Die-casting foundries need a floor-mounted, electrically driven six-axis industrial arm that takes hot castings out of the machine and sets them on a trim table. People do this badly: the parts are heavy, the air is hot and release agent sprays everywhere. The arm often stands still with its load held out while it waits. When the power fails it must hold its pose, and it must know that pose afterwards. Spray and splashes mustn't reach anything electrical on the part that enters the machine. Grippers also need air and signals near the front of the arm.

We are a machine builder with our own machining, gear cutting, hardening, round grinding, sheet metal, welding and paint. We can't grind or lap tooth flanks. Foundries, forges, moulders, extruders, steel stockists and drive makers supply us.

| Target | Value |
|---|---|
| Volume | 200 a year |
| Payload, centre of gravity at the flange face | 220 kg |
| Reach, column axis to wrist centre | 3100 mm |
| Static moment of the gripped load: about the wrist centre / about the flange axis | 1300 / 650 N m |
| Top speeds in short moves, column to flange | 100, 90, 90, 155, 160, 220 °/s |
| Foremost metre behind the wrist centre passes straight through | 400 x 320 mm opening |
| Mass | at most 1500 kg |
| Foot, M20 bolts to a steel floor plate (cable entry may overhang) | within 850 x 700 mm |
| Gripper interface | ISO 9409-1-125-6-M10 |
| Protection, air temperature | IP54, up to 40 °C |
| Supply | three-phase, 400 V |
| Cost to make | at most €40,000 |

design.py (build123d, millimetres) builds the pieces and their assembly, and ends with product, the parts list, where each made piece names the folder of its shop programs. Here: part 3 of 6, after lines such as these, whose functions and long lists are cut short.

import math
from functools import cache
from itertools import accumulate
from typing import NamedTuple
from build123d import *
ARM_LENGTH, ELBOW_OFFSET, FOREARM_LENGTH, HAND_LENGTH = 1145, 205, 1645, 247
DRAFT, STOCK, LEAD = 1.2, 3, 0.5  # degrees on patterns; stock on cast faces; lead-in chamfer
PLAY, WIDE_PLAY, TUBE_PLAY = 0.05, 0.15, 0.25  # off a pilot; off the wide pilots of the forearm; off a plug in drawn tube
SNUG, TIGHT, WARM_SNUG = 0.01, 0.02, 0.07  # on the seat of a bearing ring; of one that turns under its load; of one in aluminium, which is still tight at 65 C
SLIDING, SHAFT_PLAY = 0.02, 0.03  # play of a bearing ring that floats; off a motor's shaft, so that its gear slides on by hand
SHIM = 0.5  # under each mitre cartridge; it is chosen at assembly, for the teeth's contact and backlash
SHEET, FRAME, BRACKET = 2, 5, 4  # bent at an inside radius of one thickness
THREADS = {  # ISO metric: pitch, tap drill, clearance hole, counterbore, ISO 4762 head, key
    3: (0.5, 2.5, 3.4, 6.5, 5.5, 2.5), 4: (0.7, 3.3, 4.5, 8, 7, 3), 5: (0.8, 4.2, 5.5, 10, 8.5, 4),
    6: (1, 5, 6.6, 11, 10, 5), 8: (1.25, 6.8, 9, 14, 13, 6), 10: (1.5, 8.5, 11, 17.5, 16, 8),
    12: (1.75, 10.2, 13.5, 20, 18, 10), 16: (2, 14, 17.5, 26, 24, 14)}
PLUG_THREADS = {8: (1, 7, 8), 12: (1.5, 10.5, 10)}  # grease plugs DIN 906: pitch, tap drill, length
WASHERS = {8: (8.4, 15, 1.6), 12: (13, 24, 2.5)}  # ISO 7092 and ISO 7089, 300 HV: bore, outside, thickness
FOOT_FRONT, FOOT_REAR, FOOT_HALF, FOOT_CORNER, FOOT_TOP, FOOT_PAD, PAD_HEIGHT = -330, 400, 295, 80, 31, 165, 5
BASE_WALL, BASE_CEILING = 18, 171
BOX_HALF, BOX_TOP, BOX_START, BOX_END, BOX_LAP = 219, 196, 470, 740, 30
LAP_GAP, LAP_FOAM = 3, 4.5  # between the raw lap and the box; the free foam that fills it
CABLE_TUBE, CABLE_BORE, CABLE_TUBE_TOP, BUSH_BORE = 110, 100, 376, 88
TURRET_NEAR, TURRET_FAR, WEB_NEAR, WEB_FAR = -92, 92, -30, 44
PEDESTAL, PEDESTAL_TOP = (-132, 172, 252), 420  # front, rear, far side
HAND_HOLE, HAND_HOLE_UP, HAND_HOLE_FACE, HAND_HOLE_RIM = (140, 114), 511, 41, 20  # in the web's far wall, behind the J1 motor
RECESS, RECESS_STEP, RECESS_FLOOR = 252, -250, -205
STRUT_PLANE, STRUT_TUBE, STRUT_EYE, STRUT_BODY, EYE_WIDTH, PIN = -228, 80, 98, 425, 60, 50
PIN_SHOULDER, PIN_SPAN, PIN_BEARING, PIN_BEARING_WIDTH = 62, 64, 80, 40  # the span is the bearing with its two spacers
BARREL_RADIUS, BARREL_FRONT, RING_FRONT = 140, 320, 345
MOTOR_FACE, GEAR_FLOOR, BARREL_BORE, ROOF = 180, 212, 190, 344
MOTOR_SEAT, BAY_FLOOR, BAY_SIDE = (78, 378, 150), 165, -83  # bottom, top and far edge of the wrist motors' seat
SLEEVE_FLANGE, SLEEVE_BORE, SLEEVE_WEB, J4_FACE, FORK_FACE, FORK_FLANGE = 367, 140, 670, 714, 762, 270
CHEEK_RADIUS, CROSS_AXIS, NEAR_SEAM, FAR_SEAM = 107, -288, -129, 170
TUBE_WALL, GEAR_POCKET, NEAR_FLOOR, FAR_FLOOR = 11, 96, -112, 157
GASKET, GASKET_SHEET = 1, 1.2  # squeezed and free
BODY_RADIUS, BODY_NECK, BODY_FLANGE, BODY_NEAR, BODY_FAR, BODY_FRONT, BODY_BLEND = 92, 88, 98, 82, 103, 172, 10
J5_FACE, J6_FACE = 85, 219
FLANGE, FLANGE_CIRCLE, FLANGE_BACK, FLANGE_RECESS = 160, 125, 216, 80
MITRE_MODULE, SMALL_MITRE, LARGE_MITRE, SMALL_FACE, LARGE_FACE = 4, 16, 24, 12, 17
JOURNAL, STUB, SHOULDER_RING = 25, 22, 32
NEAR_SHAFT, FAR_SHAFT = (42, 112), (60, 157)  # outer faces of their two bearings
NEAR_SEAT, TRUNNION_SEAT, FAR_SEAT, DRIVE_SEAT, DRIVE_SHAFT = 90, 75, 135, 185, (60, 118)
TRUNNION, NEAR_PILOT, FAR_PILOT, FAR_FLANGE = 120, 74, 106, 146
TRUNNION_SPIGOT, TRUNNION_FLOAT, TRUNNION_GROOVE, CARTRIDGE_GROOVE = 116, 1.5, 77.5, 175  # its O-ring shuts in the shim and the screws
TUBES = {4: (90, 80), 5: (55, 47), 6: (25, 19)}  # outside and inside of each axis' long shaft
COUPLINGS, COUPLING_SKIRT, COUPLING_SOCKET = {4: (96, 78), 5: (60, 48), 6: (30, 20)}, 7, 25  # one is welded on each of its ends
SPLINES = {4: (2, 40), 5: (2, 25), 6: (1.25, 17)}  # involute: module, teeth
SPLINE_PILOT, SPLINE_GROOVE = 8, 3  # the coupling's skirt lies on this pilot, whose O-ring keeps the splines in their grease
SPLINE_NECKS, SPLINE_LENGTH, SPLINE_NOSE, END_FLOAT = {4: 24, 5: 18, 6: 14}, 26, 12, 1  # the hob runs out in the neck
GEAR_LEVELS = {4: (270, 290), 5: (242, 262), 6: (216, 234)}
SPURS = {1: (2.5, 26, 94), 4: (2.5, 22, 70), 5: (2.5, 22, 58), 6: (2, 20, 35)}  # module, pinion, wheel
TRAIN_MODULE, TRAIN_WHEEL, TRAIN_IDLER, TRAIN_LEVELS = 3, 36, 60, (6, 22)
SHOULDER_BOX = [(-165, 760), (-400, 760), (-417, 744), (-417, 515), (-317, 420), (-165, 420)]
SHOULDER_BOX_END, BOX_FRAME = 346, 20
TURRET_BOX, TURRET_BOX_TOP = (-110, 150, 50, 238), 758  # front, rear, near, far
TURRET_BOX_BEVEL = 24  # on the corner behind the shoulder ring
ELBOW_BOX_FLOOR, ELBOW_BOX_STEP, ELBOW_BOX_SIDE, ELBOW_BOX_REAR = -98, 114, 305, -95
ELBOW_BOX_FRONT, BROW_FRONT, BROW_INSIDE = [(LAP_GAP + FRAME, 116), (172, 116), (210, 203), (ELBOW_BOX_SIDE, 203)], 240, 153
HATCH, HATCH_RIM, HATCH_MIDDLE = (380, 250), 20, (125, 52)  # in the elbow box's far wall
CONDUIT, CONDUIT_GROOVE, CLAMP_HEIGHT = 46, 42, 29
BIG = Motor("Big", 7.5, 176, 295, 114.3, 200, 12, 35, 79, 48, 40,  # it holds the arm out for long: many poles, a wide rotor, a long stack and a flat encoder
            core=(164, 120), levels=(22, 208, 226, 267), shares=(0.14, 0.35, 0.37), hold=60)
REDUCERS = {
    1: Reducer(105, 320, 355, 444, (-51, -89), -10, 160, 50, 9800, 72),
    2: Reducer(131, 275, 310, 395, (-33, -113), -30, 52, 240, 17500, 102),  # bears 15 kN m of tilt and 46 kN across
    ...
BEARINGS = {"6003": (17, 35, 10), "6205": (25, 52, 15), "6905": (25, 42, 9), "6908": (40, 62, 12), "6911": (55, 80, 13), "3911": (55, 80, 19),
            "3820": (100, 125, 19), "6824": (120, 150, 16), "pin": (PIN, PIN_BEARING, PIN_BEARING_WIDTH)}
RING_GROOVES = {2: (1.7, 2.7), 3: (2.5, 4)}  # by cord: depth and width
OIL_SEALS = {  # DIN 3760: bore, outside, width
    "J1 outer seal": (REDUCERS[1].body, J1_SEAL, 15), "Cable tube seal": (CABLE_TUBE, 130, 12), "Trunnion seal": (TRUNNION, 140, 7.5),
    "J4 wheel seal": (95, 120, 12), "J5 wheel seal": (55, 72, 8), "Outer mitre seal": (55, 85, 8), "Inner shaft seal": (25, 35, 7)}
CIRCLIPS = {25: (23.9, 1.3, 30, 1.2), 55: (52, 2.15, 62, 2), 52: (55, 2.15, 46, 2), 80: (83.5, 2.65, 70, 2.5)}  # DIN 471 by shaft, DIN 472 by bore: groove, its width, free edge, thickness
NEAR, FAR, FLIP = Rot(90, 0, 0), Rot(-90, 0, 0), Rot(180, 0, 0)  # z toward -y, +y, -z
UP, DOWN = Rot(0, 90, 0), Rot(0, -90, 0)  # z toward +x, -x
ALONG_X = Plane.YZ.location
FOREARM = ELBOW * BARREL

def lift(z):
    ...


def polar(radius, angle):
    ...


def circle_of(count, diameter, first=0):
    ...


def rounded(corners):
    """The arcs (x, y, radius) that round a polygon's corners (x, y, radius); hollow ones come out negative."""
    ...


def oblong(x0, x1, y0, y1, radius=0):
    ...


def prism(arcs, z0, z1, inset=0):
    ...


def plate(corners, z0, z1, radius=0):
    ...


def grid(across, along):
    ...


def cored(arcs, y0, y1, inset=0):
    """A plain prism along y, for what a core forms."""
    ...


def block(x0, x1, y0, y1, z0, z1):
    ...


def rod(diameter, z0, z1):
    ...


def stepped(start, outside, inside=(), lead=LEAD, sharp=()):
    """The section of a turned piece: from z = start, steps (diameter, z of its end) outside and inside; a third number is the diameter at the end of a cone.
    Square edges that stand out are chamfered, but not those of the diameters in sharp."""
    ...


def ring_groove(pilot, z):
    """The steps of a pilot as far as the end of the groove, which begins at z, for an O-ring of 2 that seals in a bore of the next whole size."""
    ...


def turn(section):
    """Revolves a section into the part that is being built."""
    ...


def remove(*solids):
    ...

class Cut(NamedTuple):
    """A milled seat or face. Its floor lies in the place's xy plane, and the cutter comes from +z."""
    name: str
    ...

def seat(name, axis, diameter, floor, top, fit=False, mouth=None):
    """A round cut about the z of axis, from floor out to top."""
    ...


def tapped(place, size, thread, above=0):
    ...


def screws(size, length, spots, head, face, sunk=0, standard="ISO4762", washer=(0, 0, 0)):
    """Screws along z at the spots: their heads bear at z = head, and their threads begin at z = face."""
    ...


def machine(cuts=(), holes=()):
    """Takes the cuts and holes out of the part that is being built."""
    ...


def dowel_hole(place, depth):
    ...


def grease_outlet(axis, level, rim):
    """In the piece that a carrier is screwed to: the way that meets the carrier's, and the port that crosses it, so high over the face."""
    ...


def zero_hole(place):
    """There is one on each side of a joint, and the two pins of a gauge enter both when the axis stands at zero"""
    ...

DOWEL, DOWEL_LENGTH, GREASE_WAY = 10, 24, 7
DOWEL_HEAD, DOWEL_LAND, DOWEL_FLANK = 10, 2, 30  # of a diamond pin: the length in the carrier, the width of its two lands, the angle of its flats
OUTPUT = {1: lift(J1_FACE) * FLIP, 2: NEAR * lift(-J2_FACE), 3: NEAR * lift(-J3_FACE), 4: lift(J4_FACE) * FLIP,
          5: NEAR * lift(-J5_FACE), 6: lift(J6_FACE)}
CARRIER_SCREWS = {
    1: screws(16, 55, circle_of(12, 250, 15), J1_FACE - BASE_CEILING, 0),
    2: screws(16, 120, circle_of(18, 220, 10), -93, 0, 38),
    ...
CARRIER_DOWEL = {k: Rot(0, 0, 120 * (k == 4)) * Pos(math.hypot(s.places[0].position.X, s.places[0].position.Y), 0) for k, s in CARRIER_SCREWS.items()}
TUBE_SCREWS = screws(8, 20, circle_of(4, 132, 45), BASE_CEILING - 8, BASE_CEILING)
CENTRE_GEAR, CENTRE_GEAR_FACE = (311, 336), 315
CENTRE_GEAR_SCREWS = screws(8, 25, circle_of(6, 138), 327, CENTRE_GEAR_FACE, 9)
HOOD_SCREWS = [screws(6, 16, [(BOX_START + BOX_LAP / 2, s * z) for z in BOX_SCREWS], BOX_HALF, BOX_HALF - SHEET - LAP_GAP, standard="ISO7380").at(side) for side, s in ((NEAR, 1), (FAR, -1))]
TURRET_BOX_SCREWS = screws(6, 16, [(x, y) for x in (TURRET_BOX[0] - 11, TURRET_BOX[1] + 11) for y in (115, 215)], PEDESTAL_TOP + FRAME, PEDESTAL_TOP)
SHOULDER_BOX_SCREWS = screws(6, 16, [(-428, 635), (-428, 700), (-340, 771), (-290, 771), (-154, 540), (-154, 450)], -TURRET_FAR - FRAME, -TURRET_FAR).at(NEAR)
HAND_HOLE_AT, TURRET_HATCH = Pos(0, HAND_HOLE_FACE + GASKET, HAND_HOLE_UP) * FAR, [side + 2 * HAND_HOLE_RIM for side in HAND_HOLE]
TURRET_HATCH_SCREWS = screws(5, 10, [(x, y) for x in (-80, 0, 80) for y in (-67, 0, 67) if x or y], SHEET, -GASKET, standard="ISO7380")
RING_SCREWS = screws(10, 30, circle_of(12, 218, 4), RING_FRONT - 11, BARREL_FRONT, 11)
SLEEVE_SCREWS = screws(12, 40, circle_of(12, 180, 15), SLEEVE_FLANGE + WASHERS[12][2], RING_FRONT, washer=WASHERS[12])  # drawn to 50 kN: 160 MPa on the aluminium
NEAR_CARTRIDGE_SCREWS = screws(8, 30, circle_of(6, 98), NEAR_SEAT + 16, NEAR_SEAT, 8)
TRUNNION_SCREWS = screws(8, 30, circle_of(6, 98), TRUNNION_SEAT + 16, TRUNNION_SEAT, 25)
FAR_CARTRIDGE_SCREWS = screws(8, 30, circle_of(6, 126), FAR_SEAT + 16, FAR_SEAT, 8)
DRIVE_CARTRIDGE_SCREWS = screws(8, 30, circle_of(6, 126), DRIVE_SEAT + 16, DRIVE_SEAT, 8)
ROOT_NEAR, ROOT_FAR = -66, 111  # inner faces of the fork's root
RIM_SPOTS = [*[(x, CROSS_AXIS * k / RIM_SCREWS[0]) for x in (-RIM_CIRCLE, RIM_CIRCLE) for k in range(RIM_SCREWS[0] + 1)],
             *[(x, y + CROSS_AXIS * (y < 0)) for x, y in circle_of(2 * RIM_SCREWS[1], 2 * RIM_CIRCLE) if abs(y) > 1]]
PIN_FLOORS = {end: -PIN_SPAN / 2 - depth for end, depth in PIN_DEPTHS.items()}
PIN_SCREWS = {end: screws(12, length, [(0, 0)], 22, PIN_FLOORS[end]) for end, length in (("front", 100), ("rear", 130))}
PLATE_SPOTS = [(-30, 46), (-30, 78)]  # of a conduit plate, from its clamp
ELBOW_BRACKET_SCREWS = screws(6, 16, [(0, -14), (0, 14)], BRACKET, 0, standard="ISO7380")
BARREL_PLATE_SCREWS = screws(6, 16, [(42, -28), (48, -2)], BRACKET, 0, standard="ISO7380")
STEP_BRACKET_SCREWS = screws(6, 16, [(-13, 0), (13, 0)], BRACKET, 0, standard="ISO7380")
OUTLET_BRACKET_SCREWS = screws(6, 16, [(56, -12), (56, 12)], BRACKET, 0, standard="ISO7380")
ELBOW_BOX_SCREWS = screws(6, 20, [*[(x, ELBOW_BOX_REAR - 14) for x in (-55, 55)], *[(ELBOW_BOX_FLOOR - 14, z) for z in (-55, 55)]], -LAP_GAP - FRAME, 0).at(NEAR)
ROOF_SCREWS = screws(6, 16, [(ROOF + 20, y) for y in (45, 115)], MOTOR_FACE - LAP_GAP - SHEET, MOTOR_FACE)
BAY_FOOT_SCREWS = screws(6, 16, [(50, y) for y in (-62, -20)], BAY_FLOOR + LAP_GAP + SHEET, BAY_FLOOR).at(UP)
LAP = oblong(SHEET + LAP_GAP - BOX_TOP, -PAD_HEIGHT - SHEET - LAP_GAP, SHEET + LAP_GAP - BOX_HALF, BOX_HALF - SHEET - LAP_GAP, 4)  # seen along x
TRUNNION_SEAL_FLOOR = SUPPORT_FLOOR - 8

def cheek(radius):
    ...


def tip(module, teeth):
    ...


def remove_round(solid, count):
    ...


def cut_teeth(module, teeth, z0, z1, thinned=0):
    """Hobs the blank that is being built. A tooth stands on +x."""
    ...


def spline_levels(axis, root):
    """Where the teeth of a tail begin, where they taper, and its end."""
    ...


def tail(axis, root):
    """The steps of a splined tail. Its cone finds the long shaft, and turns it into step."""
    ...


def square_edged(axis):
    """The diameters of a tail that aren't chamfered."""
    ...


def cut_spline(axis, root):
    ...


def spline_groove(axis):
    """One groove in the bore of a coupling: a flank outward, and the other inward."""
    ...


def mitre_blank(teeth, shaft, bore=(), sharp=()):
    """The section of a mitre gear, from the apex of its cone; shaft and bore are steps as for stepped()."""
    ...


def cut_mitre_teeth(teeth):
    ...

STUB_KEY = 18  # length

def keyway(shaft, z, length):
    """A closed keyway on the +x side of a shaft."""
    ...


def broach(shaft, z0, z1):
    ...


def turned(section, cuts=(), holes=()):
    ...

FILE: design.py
# ---- J1: cable tube and centre gear
TUBE_GROOVE, TUBE_CONE = (184, 184 + RING_GROOVES[2][1]), 11  # its O-ring holds the J1 grease; its cone opens the seal's lip
CABLE_TUBE_SECTION = stepped(BASE_CEILING - 8, [
    (150, BASE_CEILING), (CABLE_TUBE - PLAY, TUBE_GROOVE[0]), (CABLE_TUBE - 2 * RING_GROOVES[2][0], TUBE_GROOVE[1]),
    (CABLE_TUBE - PLAY, CABLE_TUBE_TOP - TUBE_CONE), (CABLE_TUBE - PLAY, CABLE_TUBE_TOP, CABLE_BORE + 4)], [(CABLE_BORE, CABLE_TUBE_TOP)], 0.6)
CENTRE_BORE = CABLE_TUBE + 8
CENTRE_GEAR_SECTION = stepped(CENTRE_GEAR[0], [(tip(*SPURS[1][::2]), CENTRE_GEAR[1])], [(REDUCERS[1].sun, CENTRE_GEAR_FACE), (CENTRE_BORE, CENTRE_GEAR[1])], sharp=[tip(*SPURS[1][::2])])


def make_cable_tube():
    return turned(CABLE_TUBE_SECTION, holes=TUBE_SCREWS.clear())


def make_centre_gear():
    with BuildPart() as gear:
        turn(CENTRE_GEAR_SECTION)
        cut_teeth(*SPURS[1][::2], *CENTRE_GEAR)
        machine(holes=CENTRE_GEAR_SCREWS.clear())
    return gear.part


# ---- The three wheels and long shafts of the wrist, along the forearm
CROSS = FOREARM_LENGTH + CROSS_AXIS
WHEEL_BEARINGS = {4: ("3820", 294), 5: ("3911", GEAR_LEVELS[4][0]), 6: ("6905", GEAR_LEVELS[5][0])}  # the one in front of each wheel; 3820 and 3911 have two rows, and hold it square
BEARING_ENDS = {k: z + BEARINGS[name][2] for k, (name, z) in WHEEL_BEARINGS.items()}
WHEEL_SEALS = {4: OIL_SEALS["J4 wheel seal"], 5: OIL_SEALS["J5 wheel seal"], 6: OIL_SEALS["Inner shaft seal"]}
INNER_SHAFT = (42, 60)  # outer faces of the inner mitre's bearings
SEAL_GAP, SEAL_LAND = 6, 2  # from a bearing to its seal, and from this to the tail
SEAL_BACKS = {k: z + SEAL_GAP + WHEEL_SEALS[k][2] for k, z in BEARING_ENDS.items()}
MITRE_SEAL_BACKS = {5: DRIVE_SHAFT[1] + SEAL_GAP + OIL_SEALS["Outer mitre seal"][2], 6: INNER_SHAFT[1] + SEAL_GAP + WHEEL_SEALS[6][2]}
TAIL_ROOTS, MITRE_ROOTS = ({k: z + SEAL_LAND for k, z in backs.items()} for backs in (SEAL_BACKS, MITRE_SEAL_BACKS))
FRONT_ROOTS = {4: J4_FACE - 4, **{k: CROSS - z for k, z in MITRE_ROOTS.items()}}
COUPLING_MOUTH, COUPLING_DEPTHS = SPLINE_PILOT - COUPLING_SKIRT + END_FLOAT / 2, {k: spline_levels(k, 0)[2] for k in TUBES}  # from the tail's root; from the mouth to the tube
COUPLING_HARD = {k: depth - SPLINE_NOSE - COUPLING_MOUTH for k, depth in COUPLING_DEPTHS.items()}  # as far as the tail's teeth bear
COUPLING_SECTIONS = {k: stepped(0, [(COUPLINGS[k][0], depth + COUPLING_SOCKET)], [(TUBES[k][0], COUPLING_SKIRT), (COUPLINGS[k][1], depth), (TUBES[k][0] + TUBE_PLAY, depth + COUPLING_SOCKET)], 0.7)
                     for k, depth in COUPLING_DEPTHS.items()}
COUPLING_AT = {k: [FOREARM * lift(TAIL_ROOTS[k] + COUPLING_MOUTH), FOREARM * lift(FRONT_ROOTS[k] - COUPLING_MOUTH) * FLIP] for k in TUBES}
TUBE_LENGTHS = {k: FRONT_ROOTS[k] - TAIL_ROOTS[k] - 2 * (COUPLING_MOUTH + depth) for k, depth in COUPLING_DEPTHS.items()}
GUIDE, GUIDE_AT = (TUBES[6][0], TUBES[5][1] - 3, 20), FRONT_ROOTS[5] - 130  # a ring on the inner shaft, that holds it up in the middle one while the wrist goes on


def wheel_section(axis, shoulder, start=(), bore=()):
    (name, z), crest = WHEEL_BEARINGS[axis], tip(*SPURS[axis][::2])
    journal, land = BEARINGS[name][0], WHEEL_SEALS[axis][0]
    seats = [(journal + SNUG, BEARING_ENDS[axis]), (land, TAIL_ROOTS[axis])] if land < journal else [(journal + SNUG, TAIL_ROOTS[axis])]
    return stepped(GEAR_FLOOR - 9.5 if start else GEAR_LEVELS[axis][0], [*start, (crest, GEAR_LEVELS[axis][1]), (shoulder, z), *seats, *tail(axis, TAIL_ROOTS[axis])], bore, sharp=[crest, *square_edged(axis)])


def wheel_bore(axis):
    """It holds the bearing and the seal of the next wheel, and lets that one's long shaft pass."""
    inner = axis + 1
    return [(BEARINGS[WHEEL_BEARINGS[inner][0]][1] - SNUG, BEARING_ENDS[inner]), (WHEEL_SEALS[inner][1], SEAL_BACKS[inner]), (1.1 * COUPLINGS[inner][0], spline_levels(axis, TAIL_ROOTS[axis])[2])]


WHEEL_SECTIONS = {4: wheel_section(4, 106, bore=wheel_bore(4)), 5: wheel_section(5, 62, bore=wheel_bore(5)),
                  6: wheel_section(6, 30, [(BEARINGS["6003"][0] + SNUG, GEAR_FLOOR), (22, GEAR_LEVELS[6][0])])}


def wheel(axis):
    with BuildPart() as gear:
        turn(WHEEL_SECTIONS[axis])
        cut_teeth(*SPURS[axis][::2], *GEAR_LEVELS[axis])
        cut_spline(axis, TAIL_ROOTS[axis])
    return gear.part


def make_j4_wheel():
    return wheel(4)


def make_j5_wheel():
    return wheel(5)


def make_j6_wheel():
    return wheel(6)


def coupling(axis):
    """The broach goes right through it. Its splines are case hardened; its socket stays soft for the weld."""
    out, back = spline_groove(axis)
    groove = Face(Wire([out, Edge.make_line(out @ 1, back @ 0), back, Edge.make_line(back @ 1, out @ 0)]))
    with BuildPart() as piece:
        turn(COUPLING_SECTIONS[axis])
        remove_round(Solid.extrude(groove, Vector(0, 0, COUPLING_DEPTHS[axis] + 1)), SPLINES[axis][1])
    return piece.part


def make_outer_coupling():
    return coupling(4)


def make_middle_coupling():
    return coupling(5)


def make_inner_coupling():
    return coupling(6)


def long_shaft(axis):
    """Its couplings are welded on in a jig, with their splines in line, and it is then straightened to 0.3."""
    with BuildPart() as shaft:
        with BuildSketch():
            Circle(TUBES[axis][0] / 2)
            Circle(TUBES[axis][1] / 2, mode=Mode.SUBTRACT)
        extrude(amount=TUBE_LENGTHS[axis])
    return shaft.part


def make_outer_shaft():
    return long_shaft(4)


def make_middle_shaft():
    return long_shaft(5)


def make_inner_shaft():
    return long_shaft(6)


RING_OUTSIDE, RING_NOSE, RING_END = 264, 150, RING_FRONT + 4
RING_SECTION = stepped(WHEEL_BEARINGS[4][1], [(RING_NOSE, BARREL_FRONT - 8), (BARREL_BORE - WIDE_PLAY, BARREL_FRONT), (RING_OUTSIDE, RING_FRONT), (SLEEVE_BORE - WIDE_PLAY, RING_END)],
                       [(BEARINGS["3820"][1] - SNUG, BEARING_ENDS[4]), (116, BEARING_ENDS[4] + SEAL_GAP), (WHEEL_SEALS[4][1], RING_END)], 1)
RING_HOLES = RING_SCREWS.clear() + SLEEVE_SCREWS.tap()


def make_adapter_ring():
    return turned(RING_SECTION, holes=RING_HOLES)


# ---- Mitre gears and their cartridges
HUB_LENGTH, WASHER = TRAIN_LEVELS[1], 5
END_SCREW = screws(8, 25, [(0, 0)], HUB_LENGTH + WASHER, HUB_LENGTH - LEAD, standard="ISO10642")


def grooved(shaft, z, end):
    """The steps of a journal with a circlip's groove at z; a seal runs on it further on."""
    groove, width, _, _ = CIRCLIPS[shaft]
    return [(shaft + SNUG, z), (groove, z + width), (shaft + SNUG, end)]


def cross_shaft_section(teeth, span):
    return mitre_blank(teeth, [(SHOULDER_RING, span[0]), (JOURNAL + SNUG, span[1]), (STUB - 0.02, span[1] + HUB_LENGTH - LEAD)])


def stub_keyway(root):
    return keyway(STUB, root + HUB_LENGTH / 2, STUB_KEY)


STUB_MITRES = {  # teeth, section, keyway, tapped end
    kind: (teeth, cross_shaft_section(teeth, span), stub_keyway(span[1]), END_SCREW.at(lift(span[1])).tap())
    for kind, teeth, span in (("small", SMALL_MITRE, NEAR_SHAFT), ("large", LARGE_MITRE, FAR_SHAFT))}
OUTER_MITRE_END, OUTER_MITRE_BORE, OUTER_MITRE_MOUTH = spline_levels(5, MITRE_ROOTS[5])[2], 33, 38
TAILED_MITRES = {  # by axis: teeth, section
    6: (SMALL_MITRE, mitre_blank(SMALL_MITRE, [(30, INNER_SHAFT[0]), *grooved(25, INNER_SHAFT[1], MITRE_ROOTS[6]), *tail(6, MITRE_ROOTS[6])], sharp=square_edged(6))),
    5: (LARGE_MITRE, mitre_blank(LARGE_MITRE, [(62, DRIVE_SHAFT[0]), *grooved(55, DRIVE_SHAFT[1], MITRE_ROOTS[5]), *tail(5, MITRE_ROOTS[5])],
                                 [(BEARINGS["6905"][1] - SNUG, INNER_SHAFT[1]), (WHEEL_SEALS[6][1], MITRE_SEAL_BACKS[6]), (OUTER_MITRE_BORE, OUTER_MITRE_END - 6),
                                  (OUTER_MITRE_BORE, OUTER_MITRE_END, OUTER_MITRE_MOUTH)], square_edged(5)))}


def stub_mitre(kind):
    teeth, section, way, holes = STUB_MITRES[kind]
    with BuildPart() as gear:
        turn(section)
        cut_mitre_teeth(teeth)
        machine([way], holes)
    return gear.part


def tailed_mitre(axis):
    teeth, section = TAILED_MITRES[axis]
    with BuildPart() as gear:
        turn(section)
        cut_mitre_teeth(teeth)
        cut_spline(axis, MITRE_ROOTS[axis])
    return gear.part


def make_small_mitre():
    return stub_mitre("small")


def make_large_mitre():
    return stub_mitre("large")


def make_inner_mitre():
    return tailed_mitre(6)


def make_outer_mitre():
    return tailed_mitre(5)


def bearing_bores(name, span, shoulder, beyond=2):
    _, outside, width = BEARINGS[name]
    return [(outside - SNUG, span[0] + width), (shoulder, span[1] - width), (outside - SNUG, span[1] + beyond)]


NEAR_NOSE, NEAR_END = (66, 60), NEAR_SHAFT[1] + 2
TRUNNION_LAND, TRUNNION_END = TRUNNION - SLIDING, NEAR_SHAFT[1] + 4  # the J5 reducer alone locates the hand; the 6824 floats on this land, and keeps 0.02 to 0.05 of its C4 clearance
CARTRIDGES = {
    "near": (stepped(NEAR_SHAFT[0], [NEAR_NOSE, (NEAR_PILOT - PLAY, NEAR_SEAT + SHIM), (TRUNNION, NEAR_END)], bearing_bores("6205", NEAR_SHAFT, 46)), NEAR_CARTRIDGE_SCREWS.clear()),
    "trunnion": (stepped(NEAR_SHAFT[0], [NEAR_NOSE, (NEAR_PILOT - PLAY, TRUNNION_SEAT + SHIM), *ring_groove(TRUNNION_SPIGOT - TUBE_PLAY, TRUNNION_GROOVE), (TRUNNION_SPIGOT - TUBE_PLAY, BODY_NEAR + 1),
                                         (TRUNNION_SPIGOT - TUBE_PLAY, TRUNNION_SEAL_FLOOR - 1, TRUNNION_LAND), (TRUNNION_LAND, TRUNNION_FLOAT - NEAR_FLOOR), (TRUNNION + 6, TRUNNION_END)],
                         bearing_bores("6205", NEAR_SHAFT, 46, TRUNNION_END - NEAR_SHAFT[1])), TRUNNION_SCREWS.clear()),
    "far": (stepped(FAR_SHAFT[0], [(70, ROOT_FAR), (FAR_PILOT - PLAY, FAR_SEAT + SHIM), (FAR_FLANGE, FAR_SHAFT[1] + 2)], bearing_bores("6205", FAR_SHAFT, 46)), FAR_CARTRIDGE_SCREWS.clear()),
    "drive": (stepped(DRIVE_SHAFT[0], [(FAR_PILOT - 8, DRIVE_SEAT - 20), *ring_groove(FAR_PILOT - PLAY, CARTRIDGE_GROOVE), (FAR_PILOT - PLAY, DRIVE_SEAT + SHIM), (FAR_FLANGE, DRIVE_SEAT + 24)],
                      [*bearing_bores("6911", DRIVE_SHAFT, 73, SEAL_GAP), (OIL_SEALS["Outer mitre seal"][1], DRIVE_SEAT + 24)], 0.6), DRIVE_CARTRIDGE_SCREWS.clear())}


def shim(pilot, outside, screw_set):
    with BuildPart() as piece:
        with BuildSketch():
            Circle(outside / 2)
            Circle((pilot + LEAD) / 2, mode=Mode.SUBTRACT)
            with Locations(*[tuple(place.position)[:2] for place in screw_set.places]):
                Circle(THREADS[screw_set.size][2] / 2, mode=Mode.SUBTRACT)
        extrude(amount=SHIM)
    return piece.part


def make_near_shim():
    return shim(NEAR_PILOT, TRUNNION - 6, NEAR_CARTRIDGE_SCREWS)


def make_far_shim():
    return shim(FAR_PILOT, FAR_FLANGE, FAR_CARTRIDGE_SCREWS)


def make_near_cartridge():
    """Carries a small mitre."""
    return turned(CARTRIDGES["near"][0], holes=CARTRIDGES["near"][1])


def make_trunnion():
    """Carries a small mitre, and the near side of the tilting body. The seal and the support bearing run on its hardened land."""
    return turned(CARTRIDGES["trunnion"][0], holes=CARTRIDGES["trunnion"][1])


def make_far_cartridge():
    return turned(CARTRIDGES["far"][0], holes=CARTRIDGES["far"][1])


def make_drive_cartridge():
    return turned(CARTRIDGES["drive"][0], holes=CARTRIDGES["drive"][1])


# ---- Spur trains in the cheeks, from the floor of the gear pocket
IDLER_BEARING = HUB_LENGTH - BEARINGS["6205"][2]
WHEEL_TIP, IDLER_TIP, IDLER_HUB = tip(TRAIN_MODULE, TRAIN_WHEEL), tip(TRAIN_MODULE, TRAIN_IDLER), 64
TRAIN_WHEEL_SECTION = stepped(0, [(SHOULDER_RING, TRAIN_LEVELS[0]), (WHEEL_TIP, HUB_LENGTH)], [(STUB, HUB_LENGTH)], sharp=[WHEEL_TIP])
IDLER_BORE, IDLER_END = BEARINGS["6205"][1] - TIGHT, HUB_LENGTH + WASHER  # its bearing lies between a shoulder and a circlip
IDLER_SECTION = stepped(TRAIN_LEVELS[0] - 2, [(IDLER_HUB, TRAIN_LEVELS[0]), (IDLER_TIP, HUB_LENGTH), (IDLER_HUB, IDLER_END)],
                        [(46, IDLER_BEARING), (IDLER_BORE, HUB_LENGTH), (CIRCLIPS[52][0], HUB_LENGTH + CIRCLIPS[52][1]), (IDLER_BORE, IDLER_END)], sharp=[IDLER_TIP])
IDLER_CUTS = [seat("Lightening hole", Pos(x, y), 40, TRAIN_LEVELS[0] - 1, HUB_LENGTH + 1) for x, y in circle_of(6, 116)]
IDLER_PIN_SECTION = stepped(-3, [(SHOULDER_RING - PLAY, IDLER_BEARING), (JOURNAL + SNUG, HUB_LENGTH - LEAD)], [(THREADS[8][2], HUB_LENGTH - LEAD)])
WASHER_SECTION = [(4.5, 0), (SHOULDER_RING / 2, 0), (SHOULDER_RING / 2, WASHER - 1), (SHOULDER_RING / 2 - 1, WASHER), (9, WASHER), (4.5, WASHER - 4.5)]  # for ISO 10642 M8


def make_train_wheel():
    with BuildPart() as gear:
        turn(TRAIN_WHEEL_SECTION)
        cut_teeth(TRAIN_MODULE, TRAIN_WHEEL, *TRAIN_LEVELS)
        broach(STUB, 0, HUB_LENGTH)
    return gear.part


def make_idler():
    with BuildPart() as gear:
        turn(IDLER_SECTION)
        cut_teeth(TRAIN_MODULE, TRAIN_IDLER, *TRAIN_LEVELS)
        machine(IDLER_CUTS)
    return gear.part


def make_idler_pin():
    return turned(IDLER_PIN_SECTION)


def make_end_washer():
    return turned(WASHER_SECTION)


def make_gasket():
    with BuildPart() as gasket:
        add(prism(cheek(CHEEK_RADIUS - LEAD), 0, GASKET_SHEET))
        remove(prism(cheek(GEAR_POCKET), 0, GASKET_SHEET))
        pierce(THREADS[5][2], [Pos(*spot) for spot in RIM_SPOTS])
    return gasket.part


# ---- Tool flange, with the holes of ISO 9409-1-125-6-M10
FLANGE_DOWEL_ANGLE, RECESS_DEPTH = 150, 8
FLANGE_SECTION = [(0, J6_FACE), (REDUCERS[6].carrier / 2, J6_FACE), (REDUCERS[6].carrier / 2, FLANGE_BACK + LEAD), (REDUCERS[6].carrier / 2 + LEAD, FLANGE_BACK),
                  (FLANGE / 2 - 1, FLANGE_BACK), (FLANGE / 2, FLANGE_BACK + 1), (FLANGE / 2, HAND_LENGTH - 2), (FLANGE / 2 - 2, HAND_LENGTH), (FLANGE_RECESS / 2 + 1, HAND_LENGTH),
                  (FLANGE_RECESS / 2, HAND_LENGTH - 1), (FLANGE_RECESS / 2, HAND_LENGTH - RECESS_DEPTH), (0, HAND_LENGTH - RECESS_DEPTH)]
FLANGE_CUTS = [Cut("Zero mark", Pos(0, 2 - FLANGE / 2, (FLANGE_BACK + HAND_LENGTH) / 2) * NEAR, [(0, -20, 5), (0, 20, 5)], 3)]
J6_WAY, J6_OUTLET = grease_outlet(6, 9, FLANGE / 2)
FLANGE_HOLES = [
    *[tapped(Pos(x, y, HAND_LENGTH), 10, 16) for x, y in circle_of(6, FLANGE_CIRCLE)], dowel_hole(Pos(*polar(FLANGE_CIRCLE / 2, FLANGE_DOWEL_ANGLE), HAND_LENGTH), 12),
    *CARRIER_SCREWS[6].at(OUTPUT[6]).tap(), dowel_hole(OUTPUT[6] * CARRIER_DOWEL[6] * FLIP, 14), zero_hole(Pos(0, FLANGE / 2, (FLANGE_BACK + HAND_LENGTH) / 2) * FAR), J6_WAY, J6_OUTLET]


def make_tool_flange():
    return turned(FLANGE_SECTION, FLANGE_CUTS, FLANGE_HOLES)

# ---- Balancer pins and caps, from the middle of the eye; hub cover. Caps and cover are pushed on over an O-ring, and come off by hand or with a suction lifter
PIN_HEADS, CAPS = {"front": 64, "rear": 40}, {"front": (116, 57, 72), "rear": (STRUT_EYE, 33, 44)}  # top of the head; diameter, back, face
CAP_RIM, CAP_DISH = 6, 4  # the front cap has a raised rim
CAP_GROOVES = {end: (top - 3.5 - RING_GROOVES[2][1], top - 3.5) for end, top in PIN_HEADS.items()}
PIN_SECTIONS = {end: stepped(PIN_FLOORS[end] + 1, [(PIN - 0.03, PIN_SPAN / 2), (PIN_SHOULDER - PLAY, CAP_GROOVES[end][0]), (PIN_SHOULDER - 2 * RING_GROOVES[2][0], CAP_GROOVES[end][1]), (PIN_SHOULDER - 0.2, top)],
                             [(THREADS[12][2], PIN_SCREWS[end].places[0].position.Z), (THREADS[12][3], top)], 1) for end, top in PIN_HEADS.items()}
SPACER_SECTION = stepped(PIN_BEARING_WIDTH / 2, [(PIN + 9, PIN_BEARING_WIDTH / 2 + CIRCLIPS[PIN_BEARING][3] + 1), (PIN_BEARING - 1, PIN_SPAN / 2)], [(PIN + 0.1, PIN_SPAN / 2)])  # it also keeps dirt off the bearing
CAP_SECTIONS = {end: [(0, PIN_HEADS[end]), (bore, PIN_HEADS[end]), (bore, back + 1), (bore + LEAD, back), (d / 2, back), (d / 2, face - 2), (d / 2 - 2, face), *dish]
                for end, (d, back, face) in CAPS.items() for bore in [PIN_SHOULDER / 2]
                for dish in [[(d / 2 - CAP_RIM, face), (d / 2 - CAP_RIM - CAP_DISH, face - CAP_DISH), (0, face - CAP_DISH)] if end == "front" else [(0, face)]]}
HUB_COVER, HUB_RIM, HUB_GROOVE = 8, 14, (3, 7)
HUB_COVER_SECTION = [(0, 0), (RECESS / 2 - 1.2, 0), (RECESS / 2 - 0.2, 1), (RECESS / 2 - 0.2, HUB_GROOVE[0]), *[(RECESS / 2 - RING_GROOVES[3][0], z) for z in HUB_GROOVE],
                     *[((RECESS - TUBE_PLAY) / 2, z) for z in (HUB_GROOVE[1], HUB_COVER + 3)], (RECESS / 2 - HUB_RIM + 3, HUB_COVER + 3), (RECESS / 2 - HUB_RIM, HUB_COVER), (0, HUB_COVER)]


def make_pin_spacer():
    return turned(SPACER_SECTION)


def make_front_pin():
    return turned(PIN_SECTIONS["front"])


def make_rear_pin():
    return turned(PIN_SECTIONS["rear"])


def make_front_cap():
    return turned(CAP_SECTIONS["front"])


def make_rear_cap():
    return turned(CAP_SECTIONS["rear"])


def make_hub_cover():
    return turned(HUB_COVER_SECTION)


# ---- Sheet metal
def folded(line, z0, z1, thickness=SHEET):
    """A bent strip from z0 to z1 that follows the line, with its metal on the left."""
    ways = [(Vector(*b) - Vector(*a)).normalized() for a, b in zip(line, line[1:])]
    right, left = [], []
    for point, come, go in zip(line, ways[:1] + ways, ways + ways[-1:]):
        aside = Vector(0, 0, 1).cross(come + go) * (thickness / (1 + come.dot(go)))
        radii = (0, 0) if come is go else (2 * thickness, thickness) if come.cross(go).Z > 0 else (thickness, 2 * thickness)
        right.append((*point, radii[0]))
        left.append((point[0] + aside.X, point[1] + aside.Y, radii[1]))
    return prism(rounded(right + left[::-1]), z0, z1)


def pierce(diameter, places, depth=FRAME):
    remove(*[place * rod(diameter, depth, -depth) for place in places])


def nut_places(screw_set):
    """Where its clinch nuts stand, on the back of the sheet."""
    return [place * lift(-screw_set.grip) * FLIP for place in screw_set.places]


# ---- Connector box
CLINCH = {4: (5.4, 7.9), 5: (6.4, 8.7)}  # hole, body
PANEL = Pos(BOX_END, 0, (BOX_TOP + PAD_HEIGHT) / 2) * ALONG_X
SOCKET_AT = [PANEL * Pos(y, 0, 0) for y in (-115, -45)]  # power, signals
SOCKET_WINDOW, SOCKET_FLANGE = oblong(-18, 18, -56, 56, 3), 5  # Han 24B
SOCKET_SCREWS = screws(4, 12, grid(32, 130), SOCKET_FLANGE, -SHEET)
LID_GAP, LID_GASKET, LID_STOP = 2, 2.5, (5.3, 10)  # four spacers in the gasket set its squeeze
LID_AT, LID, LID_WINDOW = PANEL * Pos(105, 0, LID_GAP), (160, 130), (118, 88)
LID_SCREWS = screws(5, 10, grid(LID[0] - 20, LID[1] - 20), SHEET, -LID_GAP - SHEET, standard="ISO7380")
STUD_AT, STUD = PANEL * Pos(-175, -50, 0) * FLIP, (6, 20)
AIR_AT, PLUG, PLUG_REACH = PANEL * Pos(-175, 35, 0), 22, 18  # M22 x 1.5; the sockets reach as far in
LAP_STRIP, LAP_STOP = 26, (6.4, 12)  # four spacers in the foam are chosen to suit the casting
BOARD, BOARD_THICKNESS, STANDOFF, BOARD_HOLES = (100, 70), 1.6, (4.2, 10), grid(90, 60)
BOARD_AT = LID_AT * lift(SHEET - STANDOFF[1]) * FLIP
CELLS, CELL_PEG, CELL_PEGS = [(-17, y) for y in (-19, 0, 19)], 2.64, [(2.75, 6), (49.23, -6)]  # AA holders, Keystone 2460, from their plus pins
BOARD_SCREWS, BOARD_HOLE, BOARD_PLUG = screws(3, 6, BOARD_HOLES, BOARD_THICKNESS, 0), 3.2, (-42, 14)


def make_connector_hood():
    with BuildPart() as hood:
        add(ALONG_X * folded([(BOX_HALF, PAD_HEIGHT), (BOX_HALF, BOX_TOP), (-BOX_HALF, BOX_TOP), (-BOX_HALF, PAD_HEIGHT)], BOX_START + 1, BOX_END))
        pierce(THREADS[6][2], [place for s in HOOD_SCREWS for place in s.places])
    return hood.part


def make_connector_tray():
    half = BOX_HALF - SHEET
    with BuildPart() as tray:
        add(NEAR * folded([(BOX_START + 1, PAD_HEIGHT), (BOX_END, PAD_HEIGHT), (BOX_END, BOX_TOP - SHEET)], -half, half))
        fillet(tray.edges().filter_by(Axis.X).group_by(Axis.Z)[-1], SHEET + 1)
        remove(*[place * prism(SOCKET_WINDOW, -FRAME, FRAME) for place in SOCKET_AT], LID_AT * plate(grid(*LID_WINDOW), -FRAME, FRAME, 6))
        pierce(CLINCH[4][0], [p for place in SOCKET_AT for p in nut_places(SOCKET_SCREWS.at(place))])
        pierce(CLINCH[5][0], nut_places(LID_SCREWS.at(LID_AT)))
        pierce(STUD[0], [STUD_AT])
        pierce(PLUG + LEAD, [AIR_AT])
    return tray.part


def make_lap_foam():
    """A strip that is stuck round the lap of the base, as it stands before the box squeezes it."""
    start, free = BOX_START + (BOX_LAP - LAP_STRIP) / 2, SHEET + LAP_GAP - LAP_FOAM
    with BuildPart() as foam:
        add(UP * prism(oblong(free - BOX_TOP, -PAD_HEIGHT - free, free - BOX_HALF, BOX_HALF - free, 3), start, start + LAP_STRIP))
        remove(UP * prism(LAP, start, start + LAP_STRIP))
        pierce(LAP_STOP[1], [place for s in HOOD_SCREWS for place in s.places], 2 * LAP_FOAM)
    return foam.part


def make_battery_lid():
    with BuildPart() as lid:
        with BuildSketch():
            RectangleRounded(*LID, 8)
        extrude(amount=SHEET)
        pierce(THREADS[5][2], LID_SCREWS.places)
        pierce(STANDOFF[0], [Pos(x, y) for x, y in BOARD_HOLES])
    return lid.part


def make_lid_gasket():
    with BuildPart() as gasket:
        with BuildSketch():
            RectangleRounded(*LID, 8)
            RectangleRounded(*LID_WINDOW, 6, mode=Mode.SUBTRACT)
        extrude(amount=LID_GASKET)
        pierce(LID_STOP[1], LID_SCREWS.places)
    return gasket.part


def make_battery_board():
    with BuildPart() as board:
        with BuildSketch():
            Rectangle(*BOARD)
            with Locations(*BOARD_HOLES):
                Circle(BOARD_HOLE / 2, mode=Mode.SUBTRACT)
            with Locations(*CELLS), Locations(*CELL_PEGS):
                Circle(CELL_PEG / 2, mode=Mode.SUBTRACT)
        extrude(amount=BOARD_THICKNESS)
    return board.part


# ---- Shoulder and turret motor boxes, each from its seat: a wrap and a lid, welded on a frame
SHOULDER_BOX_AT, TURRET_BOX_AT = FAR * lift(TURRET_FAR), lift(PEDESTAL_TOP)
SHOULDER_PLAN = [(x, -z) for x, z in SHOULDER_BOX[::-1]]
TURRET_PLAN = [(TURRET_BOX[i] + dx, TURRET_BOX[j] + dy) for i, j, dx, dy in ((1, 3, 0, 0), (0, 3, 0, 0), (0, 2, 0, TURRET_BOX_BEVEL), (0, 2, TURRET_BOX_BEVEL, 0), (1, 2, 0, 0))]
SHOULDER_HEIGHT, TURRET_HEIGHT = SHOULDER_BOX_END - TURRET_FAR, TURRET_BOX_TOP - PEDESTAL_TOP


def box_wrap(plan, height):
    """Its ends follow the inside of the lid's bend."""
    rear = plan[0][0] + SHEET
    with BuildPart() as wrap:
        add(folded([(rear, plan[0][1]), *plan[1:-1], (rear, plan[-1][1])], FRAME, height - SHEET))
        fillet(wrap.edges().filter_by(Axis.Y).group_by(Axis.Z)[-1].group_by(Axis.X)[-1], SHEET)
    return wrap.part


def box_lid(plan, height):
    (rear, y1), (_, y0) = plan[0], plan[-1]
    with BuildPart() as lid:
        add(NEAR * folded([(rear + 2 * SHEET, FRAME), (rear + 2 * SHEET, height), (min(x for x, _ in plan), height)], -y1, -y0))
        add(prism(rounded([(rear + 10, y1, 0), *[(*corner, 2 * SHEET) for corner in plan[1:-1]], (rear + 10, y0, 0)]), 0, height), mode=Mode.INTERSECT)
    return lid.part


def box_frame(plan, screw_set, room=None):
    """A closed ring under the whole wall of the box; it is set on its seat with sealant."""
    arcs = rounded([(*corner, 10) for corner in plan])
    with BuildPart() as frame:
        add(prism(arcs, 0, FRAME, -BOX_FRAME))
        if room:
            add(prism(room, 0, FRAME), mode=Mode.INTERSECT)
        remove(prism(arcs, 0, FRAME, 2 * SHEET))
        pierce(THREADS[6][2], screw_set.places)
    return frame.part


def make_shoulder_wrap():
    return box_wrap(SHOULDER_PLAN, SHOULDER_HEIGHT)


def make_shoulder_lid():
    return box_lid(SHOULDER_PLAN, SHOULDER_HEIGHT)


def make_shoulder_frame():
    return box_frame(SHOULDER_PLAN, SHOULDER_BOX_SCREWS.within(SHOULDER_BOX_AT))


def make_turret_wrap():
    return box_wrap(TURRET_PLAN, TURRET_HEIGHT)


def make_turret_lid():
    return box_lid(TURRET_PLAN, TURRET_HEIGHT)


def make_turret_frame():
    """It is narrow along the web and round the corner behind the shoulder ring."""
    front, near, step = TURRET_BOX[0] - 3, WEB_FAR + 3, TURRET_FAR + 12
    room = rounded([(front, near, 31), (200, near, 0), (200, 300, 0), (-200, 300, 0), (-200, step, 0), (front, step, 3)])
    return box_frame(TURRET_PLAN, TURRET_BOX_SCREWS.within(TURRET_BOX_AT), room)


# ---- Elbow box, in the elbow's frame: six sheets on a frame, welded tight. With the bay cover it shuts in four motors, and stands on foam all round its mouth
BOX_FLOOR, BOX_FACE, NOTCH_ROOF = ELBOW_BOX_FLOOR + SHEET, ELBOW_BOX_FRONT[-1][1], 90
(BOX_NEAR, NOTCH_FACE), BOX_LIP, BOX_CREST = ELBOW_BOX_FRONT[0], MOTOR_FACE - LAP_GAP, ROOF + 28
GLAND_AT, GLAND = Pos(42, 70, NOTCH_FACE), 56
PLUG_AT, BARB = [Pos(244, 284, BROW_FRONT), Pos(208, 268, BROW_FRONT)], 0.4  # the user's air and signals
RAIL, RAIL_PITCH = (132, 14), 58.5
RAIL_AT = [Pos(11, 293, BOX_FACE - SHEET - FRAME), Pos(-86, 108, NOTCH_FACE - SHEET - FRAME) * Rot(0, 0, 90)]
RAIL_SCREWS = screws(5, 8, [(-RAIL_PITCH, 0), (RAIL_PITCH, 0), (0, 0)], FRAME + SHEET, FRAME, standard="ISO7380")
RAIL_SETS = [RAIL_SCREWS._replace(places=places).at(rail) for places, rail in zip((RAIL_SCREWS.places[:2], RAIL_SCREWS.places[::2]), RAIL_AT)]
DRAIN_SCREW = screws(5, 8, [(222, 280)], -ELBOW_BOX_STEP + SHEET, -ELBOW_BOX_STEP, standard="ISO7380").at(DOWN)  # it shuts the drain of the brow
MOTOR_WINDOW, BAY_MOUTH, STRIP = BIG.square / 2 + 3, -28, 8  # the frame passes over the motors; width of the foam strip
ELBOW_MOUTH = [  # the inner edge of the frame and the lower part of its outer one
    (ROOF - 2, BOX_LIP, 0), (ROOF - 2, BAY_MOUTH, 6), (135, BAY_MOUTH, 6), (125, -38, 6), (MOTOR_WINDOW, -38, 6), (MOTOR_WINDOW, -MOTOR_WINDOW, 16),
    (-MOTOR_WINDOW, -MOTOR_WINDOW, 16), (-MOTOR_WINDOW, MOTOR_WINDOW, 16), (NOTCH_ROOF + 5, MOTOR_WINDOW, 3), (NOTCH_ROOF + 5, BOX_LIP, 0),
    (66, BOX_LIP, 0), (66, NOTCH_FACE + 6, 6), (ELBOW_BOX_FLOOR - 26, NOTCH_FACE + 6, 30), (ELBOW_BOX_FLOOR - 26, ELBOW_BOX_REAR - 26, 30), (80, ELBOW_BOX_REAR - 26, 10)]
BAY_REAR, BAY_LINE = -35, [(BAY_FLOOR + LAP_GAP, BAY_SIDE), (307, BAY_SIDE), (ROOF + 4, -SHEET), (BOX_CREST, -SHEET)]
BAY_SCREWS = screws(6, 12, [(ROOF + 19, z) for z in (-10, 150)], SHEET, -LAP_GAP).at(NEAR)
ELBOW_FRAME_HOLES = BAY_SCREWS.tap(FRAME)
BOX_SPACER_AT = [place * lift(-s.grip) for s in (ELBOW_BOX_SCREWS, ROOF_SCREWS, BAY_FOOT_SCREWS, BAY_SCREWS) for place in s.places]  # they set the foam's squeeze
HATCH_AT = Pos(HATCH_MIDDLE[0], ELBOW_BOX_SIDE + GASKET, HATCH_MIDDLE[1]) * FAR  # the motors' plugs are reached through it
HATCH_WINDOW, HATCH_PITCH = [side - 2 * HATCH_RIM for side in HATCH], [side - HATCH_RIM for side in HATCH]
HATCH_SCREWS = screws(5, 10, [*grid(*HATCH_PITCH), *grid(HATCH_PITCH[0] / 3, HATCH_PITCH[1]), *circle_of(2, HATCH_PITCH[0])], SHEET, -GASKET - SHEET, standard="ISO7380")


def make_elbow_frame():
    rear = [(100, ELBOW_BOX_REAR - 6, 10), (BOX_CREST, ELBOW_BOX_REAR - 6, 20), (BOX_CREST, BOX_LIP, 0)]
    with BuildPart() as frame:
        add(cored(rounded(ELBOW_MOUTH + rear), LAP_GAP, BOX_NEAR))
        pierce(THREADS[6][2], ELBOW_BOX_SCREWS.places)
        machine(holes=ELBOW_FRAME_HOLES)
    return frame.part


def make_frame_gasket():
    """As it is before the frame squeezes it against the hub and the bay cover"""
    rear = [(BAY_FLOOR + 10, BAY_REAR - 12, 10), (BOX_CREST, BAY_REAR - 12, 6), (BOX_CREST, BOX_LIP, 0)]
    with BuildPart() as gasket:
        add(cored(rounded(ELBOW_MOUTH + rear), (LAP_GAP - LAP_FOAM) / 2, (LAP_GAP + LAP_FOAM) / 2))
        pierce(LAP_STOP[1], ELBOW_BOX_SCREWS.places + BAY_SCREWS.places, 2 * BOX_NEAR)
    return gasket.part


def make_seat_foam():
    """A strip that is stuck round the wrist motors' seat and along the floor of the bay, as it stands before box and cover squeeze it"""
    far, face, (_, corner, ridge, _) = MOTOR_SEAT[2], MOTOR_FACE - LAP_FOAM, BAY_LINE
    low, high, side = NOTCH_ROOF - 3, ridge[0] - 4, BAY_SIDE - 3
    with BuildPart() as foam:
        add([block(low, low + STRIP, 0, far, face, MOTOR_FACE), block(low, high + STRIP, far, far + LAP_FOAM, face, MOTOR_FACE + STRIP)])
        add(plate([(BAY_FLOOR, side), (corner[0] + 2, side), (high + STRIP, -3), (high + STRIP, far), (high, far), (high, -1), (corner[0] - 3, side + STRIP), (BAY_FLOOR, side + STRIP)], face, MOTOR_FACE))
        add([block(BAY_FLOOR, BAY_FLOOR + LAP_FOAM, side, side + STRIP, BAY_REAR - 1, face), block(BAY_FLOOR, BAY_FLOOR + LAP_FOAM, side, 0, BAY_REAR - 1 - STRIP, BAY_REAR - 1)])
    return foam.part


def make_elbow_shell():
    with BuildPart() as shell:
        add(ALONG_X * folded([(BOX_NEAR, ELBOW_BOX_REAR), (ELBOW_BOX_SIDE, ELBOW_BOX_REAR), (ELBOW_BOX_SIDE, BOX_FACE - SHEET)], BOX_FLOOR, ROOF))
        add(ALONG_X * folded([(ELBOW_BOX_SIDE, 0), (ELBOW_BOX_SIDE, BROW_FRONT), (BROW_INSIDE + SHEET, BROW_FRONT)], ELBOW_BOX_STEP, ROOF))  # brow
        pierce(PLUG + LEAD, PLUG_AT)
        remove(HATCH_AT * plate(grid(*HATCH_WINDOW), -FRAME, FRAME, 12))
        pierce(CLINCH[5][0], nut_places(HATCH_SCREWS.at(HATCH_AT)))
    return shell.part


def hatch(size, screw_set, thickness=SHEET, window=()):
    """A hatch, or with a window its gasket."""
    with BuildPart() as piece:
        with BuildSketch():
            RectangleRounded(*size, 8)
            if window:
                RectangleRounded(*window, mode=Mode.SUBTRACT)
        extrude(amount=thickness)
        pierce(THREADS[5][2], screw_set.places)
    return piece.part


def make_elbow_hatch():
    return hatch(HATCH, HATCH_SCREWS)


def make_hatch_gasket():
    return hatch(HATCH, HATCH_SCREWS, GASKET_SHEET, (*HATCH_WINDOW, 12))


def make_turret_hatch():
    """The harness is laid and clamped through the hole that it shuts"""
    return hatch(TURRET_HATCH, TURRET_HATCH_SCREWS)


def make_turret_gasket():
    return hatch(TURRET_HATCH, TURRET_HATCH_SCREWS, GASKET_SHEET, (*HAND_HOLE, 20))


def make_elbow_front():
    with BuildPart() as front:
        add(ALONG_X * folded(ELBOW_BOX_FRONT[::-1], BOX_FLOOR, ELBOW_BOX_STEP - SHEET))
        remove(block(NOTCH_ROOF + SHEET + 2, ELBOW_BOX_STEP, 0, BROW_INSIDE, 0, BOX_FACE))
        pierce(GLAND, [GLAND_AT])
        pierce(THREADS[5][2], [place for s in RAIL_SETS for place in s.places])
    return front.part


def make_elbow_floor():
    with BuildPart() as floor:
        add(ALONG_X * plate([(ELBOW_BOX_FRONT[0][0], ELBOW_BOX_REAR), (ELBOW_BOX_SIDE, ELBOW_BOX_REAR), *ELBOW_BOX_FRONT[::-1]], ELBOW_BOX_FLOOR, BOX_FLOOR, 2 * SHEET))
    return floor.part


def make_elbow_shelf():
    back = [(y + SHEET * (k < 3), z - SHEET) for k, (y, z) in enumerate([(BROW_INSIDE, NOTCH_FACE), *ELBOW_BOX_FRONT[1:]])]
    corners = [*back, (ELBOW_BOX_SIDE, BROW_FRONT), (BROW_INSIDE + SHEET, BROW_FRONT)]
    with BuildPart() as shelf:
        add(ALONG_X * prism(rounded([(*corner, radius) for corner, radius in zip(corners, (0, SHEET, SHEET, 0, 2 * SHEET, 0))]), ELBOW_BOX_STEP - SHEET, ELBOW_BOX_STEP))
        pierce(CLINCH[5][0], DRAIN_SCREW.places)
    return shelf.part


def make_elbow_collar():
    """A lip under the J5 motor, and the brow's inner wall, which laps the edge of the motors' seat."""
    wall, foot, leg = BROW_INSIDE + SHEET, NOTCH_ROOF + 2 * SHEET + LEAD, ELBOW_BOX_STEP + 6
    with BuildPart() as collar:
        add(folded([(leg, wall), (NOTCH_ROOF, wall), (NOTCH_ROOF, BOX_NEAR)], NOTCH_FACE, BOX_LIP))
        add(NEAR * plate([(foot, BOX_LIP - 4), (ROOF, BOX_LIP - 4), (ROOF, BROW_FRONT), (ELBOW_BOX_STEP - SHEET, BROW_FRONT), (foot, GEAR_FLOOR - 10)], -wall, -BROW_INSIDE))
    return collar.part


def make_elbow_roof():
    corners = [(BOX_NEAR, ELBOW_BOX_REAR, 0), (ELBOW_BOX_SIDE, ELBOW_BOX_REAR, 2 * SHEET), (ELBOW_BOX_SIDE, BROW_FRONT, 2 * SHEET), (BROW_INSIDE, BROW_FRONT, 0), (BROW_INSIDE, BOX_LIP - 6, 0), (BOX_NEAR, BOX_LIP - 6, 0)]
    with BuildPart() as roof:
        add(ALONG_X * prism(rounded(corners), ROOF, ROOF + SHEET))
        add(NEAR * folded([(ROOF + SHEET, 0), (ROOF + SHEET, BOX_LIP - SHEET), (BOX_CREST, BOX_LIP - SHEET)], LEAD - BROW_INSIDE, -BOX_NEAR))
        pierce(THREADS[6][2], ROOF_SCREWS.places)
    return roof.part


def make_bay_cover():
    """It shuts the J6 motor off from the window in the cheek."""
    with BuildPart() as cover:
        add(folded(BAY_LINE, BAY_REAR - 3, BOX_LIP))
        fillet(cover.edges().filter_by(Axis.Y).group_by(Axis.X)[0].sort_by(Axis.Z)[-1], SHEET)  # the corner that lies in the foam's fold
        pierce(THREADS[6][2], BAY_SCREWS.places)
    return cover.part


def make_bay_end():
    foot = BAY_LINE[0][0]
    with BuildPart() as end:
        add(NEAR * folded([(foot + SHEET, BAY_REAR - 25), (foot + SHEET, BAY_REAR), (BOX_CREST, BAY_REAR)], 0, -BAY_SIDE))
        remove(folded(BAY_LINE, BAY_REAR - 30, BOX_LIP), plate([(foot, BAY_SIDE + 1), (BAY_LINE[1][0] - 1, BAY_SIDE + 1), (BAY_LINE[2][0] - 1, -1), (BOX_CREST, -1), (BOX_CREST, BAY_SIDE), (foot, BAY_SIDE)], BAY_REAR - 30, 0))
        pierce(THREADS[6][2], BAY_FOOT_SCREWS.places)
    return end.part


RAIL_HOLES = RAIL_SCREWS.tap(FRAME)


def make_tie_rail():
    with BuildPart() as rail:
        with BuildSketch():
            RectangleRounded(*RAIL, 3)
            with GridLocations(RAIL_PITCH, 1, 2, 1):
                SlotOverall(30, 5, mode=Mode.SUBTRACT)
        extrude(amount=FRAME)
        machine(holes=RAIL_HOLES)
    return rail.part


# ---- Conduit brackets. A clamp stands on z = 0 of its place, and the conduit runs along y
CLAMP_SCREWS = screws(5, 12, [(-14, 0), (14, 0)], -BRACKET, 0, standard="ISO7380")
STEP_RISE, STEP_OUT = 24, 32
STEP_CLAMP = Pos(44, 62, STEP_OUT + BRACKET) * Rot(0, 0, 90)
OUTLET_CLAMP = Pos(CLAMP_HEIGHT, 0, 38) * DOWN * Rot(0, 0, 90)
ELBOW_CLAMP = Pos(-44, 131, 192) * DOWN * Rot(0, 0, 35)  # it stands beyond the lower arm's outer face, and its mouth points away from it


def make_conduit_plate():
    with BuildPart() as piece:
        add(plate([(-46, -20), (26, -20), (26, 24), (-12, 92), (-46, 92)], 0, BRACKET, 5))
        pierce(THREADS[6][2], [Pos(*spot) for spot in PLATE_SPOTS])
        pierce(THREADS[5][2], CLAMP_SCREWS.at(lift(BRACKET)).places)
    return piece.part


def make_step_bracket():
    with BuildPart() as bracket:
        add(ALONG_X * folded([(-13, 0), (STEP_RISE, 0), (STEP_RISE, STEP_OUT), (96, STEP_OUT)], -24, 64, BRACKET))
        remove(block(-30, 24, STEP_RISE + 18, 100, 0, 50), block(24, 70, -20, STEP_RISE - 22, -5, 50))
        pierce(THREADS[6][2], STEP_BRACKET_SCREWS.places)
        pierce(THREADS[5][2], CLAMP_SCREWS.at(STEP_CLAMP).places)
    return bracket.part


def make_outlet_bracket():
    with BuildPart() as bracket:
        add(NEAR * folded([(CLAMP_HEIGHT, 62), (CLAMP_HEIGHT, 0), (70, 0)], -24, 24, BRACKET))
        pierce(THREADS[6][2], OUTLET_BRACKET_SCREWS.places)
        pierce(THREADS[5][2], CLAMP_SCREWS.at(OUTLET_CLAMP).places)
    return bracket.part


def make_elbow_bracket():
    (x, y, z), foot, half = ELBOW_CLAMP.position, 30, 26
    corners = [(-foot, -1, 0), (foot, -1, 0), (foot, 16, 5), (y + half, z - half, 5), (y + half, z + half, 5), (y - half, z + half, 5), (-foot, 50, 5)]
    with BuildPart() as bracket:
        add(NEAR * folded([(x, z + 2 * half), (x, 0), (16, 0)], -y - 2 * half, 2 * foot, BRACKET))
        add(ALONG_X * prism(rounded(corners), x - 1, foot), mode=Mode.INTERSECT)
        pierce(THREADS[6][2], ELBOW_BRACKET_SCREWS.places)
        pierce(THREADS[5][2], CLAMP_SCREWS.at(ELBOW_CLAMP).places)
    return bracket.part


def make_barrel_plate():
    with BuildPart() as piece:
        add(plate([(-24, -18), (28, -40), (54, -40), (62, 18), (-24, 18)], 0, BRACKET, 5))
        pierce(THREADS[6][2], BARREL_PLATE_SCREWS.places)
        pierce(THREADS[5][2], CLAMP_SCREWS.at(lift(BRACKET)).places)
    return piece.part


# ---- Standard parts
BUTTON_HEADS = {4: (7.6, 2.2, 2.5), 5: (9.5, 2.75, 3), 6: (10.5, 3.3, 4)}  # ISO 7380: across, high, key


def hexagon(across, z0, z1):
    return plate(circle_of(6, across / math.cos(math.pi / 6)), z0, z1)


@cache
def make_screw(standard, size, length):
    head, high, key = {"ISO4762": (THREADS[size][4], size, THREADS[size][5]), "ISO7380": BUTTON_HEADS.get(size), "ISO10642": (2.24 * size, 0, 5), "ISO4026": (size, 0, size / 2)}[standard]
    top = {"ISO4762": [(size / 2, 0), (head / 2, 0), (head / 2, high)], "ISO7380": [(size / 2, 0), (head / 2, 0), (head / 2, 0.4), (0.42 * head, 0.6 * high), (0.27 * head, high)],
           "ISO10642": [(size / 2, (size - head) / 2), (head / 2, 0)], "ISO4026": [(size / 2, 0)]}[standard]
    with BuildPart() as screw:
        turn([(0, -length), (0.4 * size, -length), (size / 2, 0.1 * size - length), *top, (0, high)])
        remove(hexagon(key, high, high - 0.4 * size))
    return screw.part


@cache
def make_ring(bore, outside, z0, z1):
    """Washers, standoffs, plugs and the like."""
    return turned(stepped(z0, [(outside, z1)], [(bore, z1)], 0))


@cache
def make_circlip(size):
    groove, _, free, thickness = CIRCLIPS[size]
    inside, outside = sorted((groove, free))
    with BuildPart() as clip:
        with BuildSketch():
            Circle(outside / 2)
            Circle(inside / 2, mode=Mode.SUBTRACT)
            Rectangle(outside, size / 8, align=(Align.MAX, Align.CENTER), mode=Mode.SUBTRACT)
        extrude(amount=thickness)
    return clip.part


@cache
def make_dowel(length):
    return turned(stepped(0, [(DOWEL, length)], lead=1))


def make_diamond_pin():
    """Its shank is pressed into a link with x toward the rim. The pilot centres the carrier, and the head's two lands set only its angle"""
    head, slope = DOWEL - PLAY, math.tan(math.radians(DOWEL_FLANK))
    point = (math.sqrt(head ** 2 - DOWEL_LAND ** 2) + DOWEL_LAND / slope) / 2
    with BuildPart() as pin:
        turn(stepped(0, [(head, DOWEL_HEAD), (DOWEL + TIGHT, DOWEL_LENGTH)], lead=1))
        with BuildSketch():
            Circle(DOWEL)
            Polygon((point * slope, 0), (0, point), (-point * slope, 0), (0, -point), align=None, mode=Mode.SUBTRACT)
        extrude(amount=DOWEL_HEAD, mode=Mode.SUBTRACT)
    return pin.part


def make_grease_plug(size):
    return make_screw("ISO4026", size, PLUG_THREADS[size][2])


def make_screw_cap():
    """A cup that grips the head of an M8, whose top is z = 0."""
    return turned(stepped(-5, [(WASHERS[8][1] + 1, 1.5)], [(THREADS[8][4] - 0.4, 0), (0, 1.5)], 0))
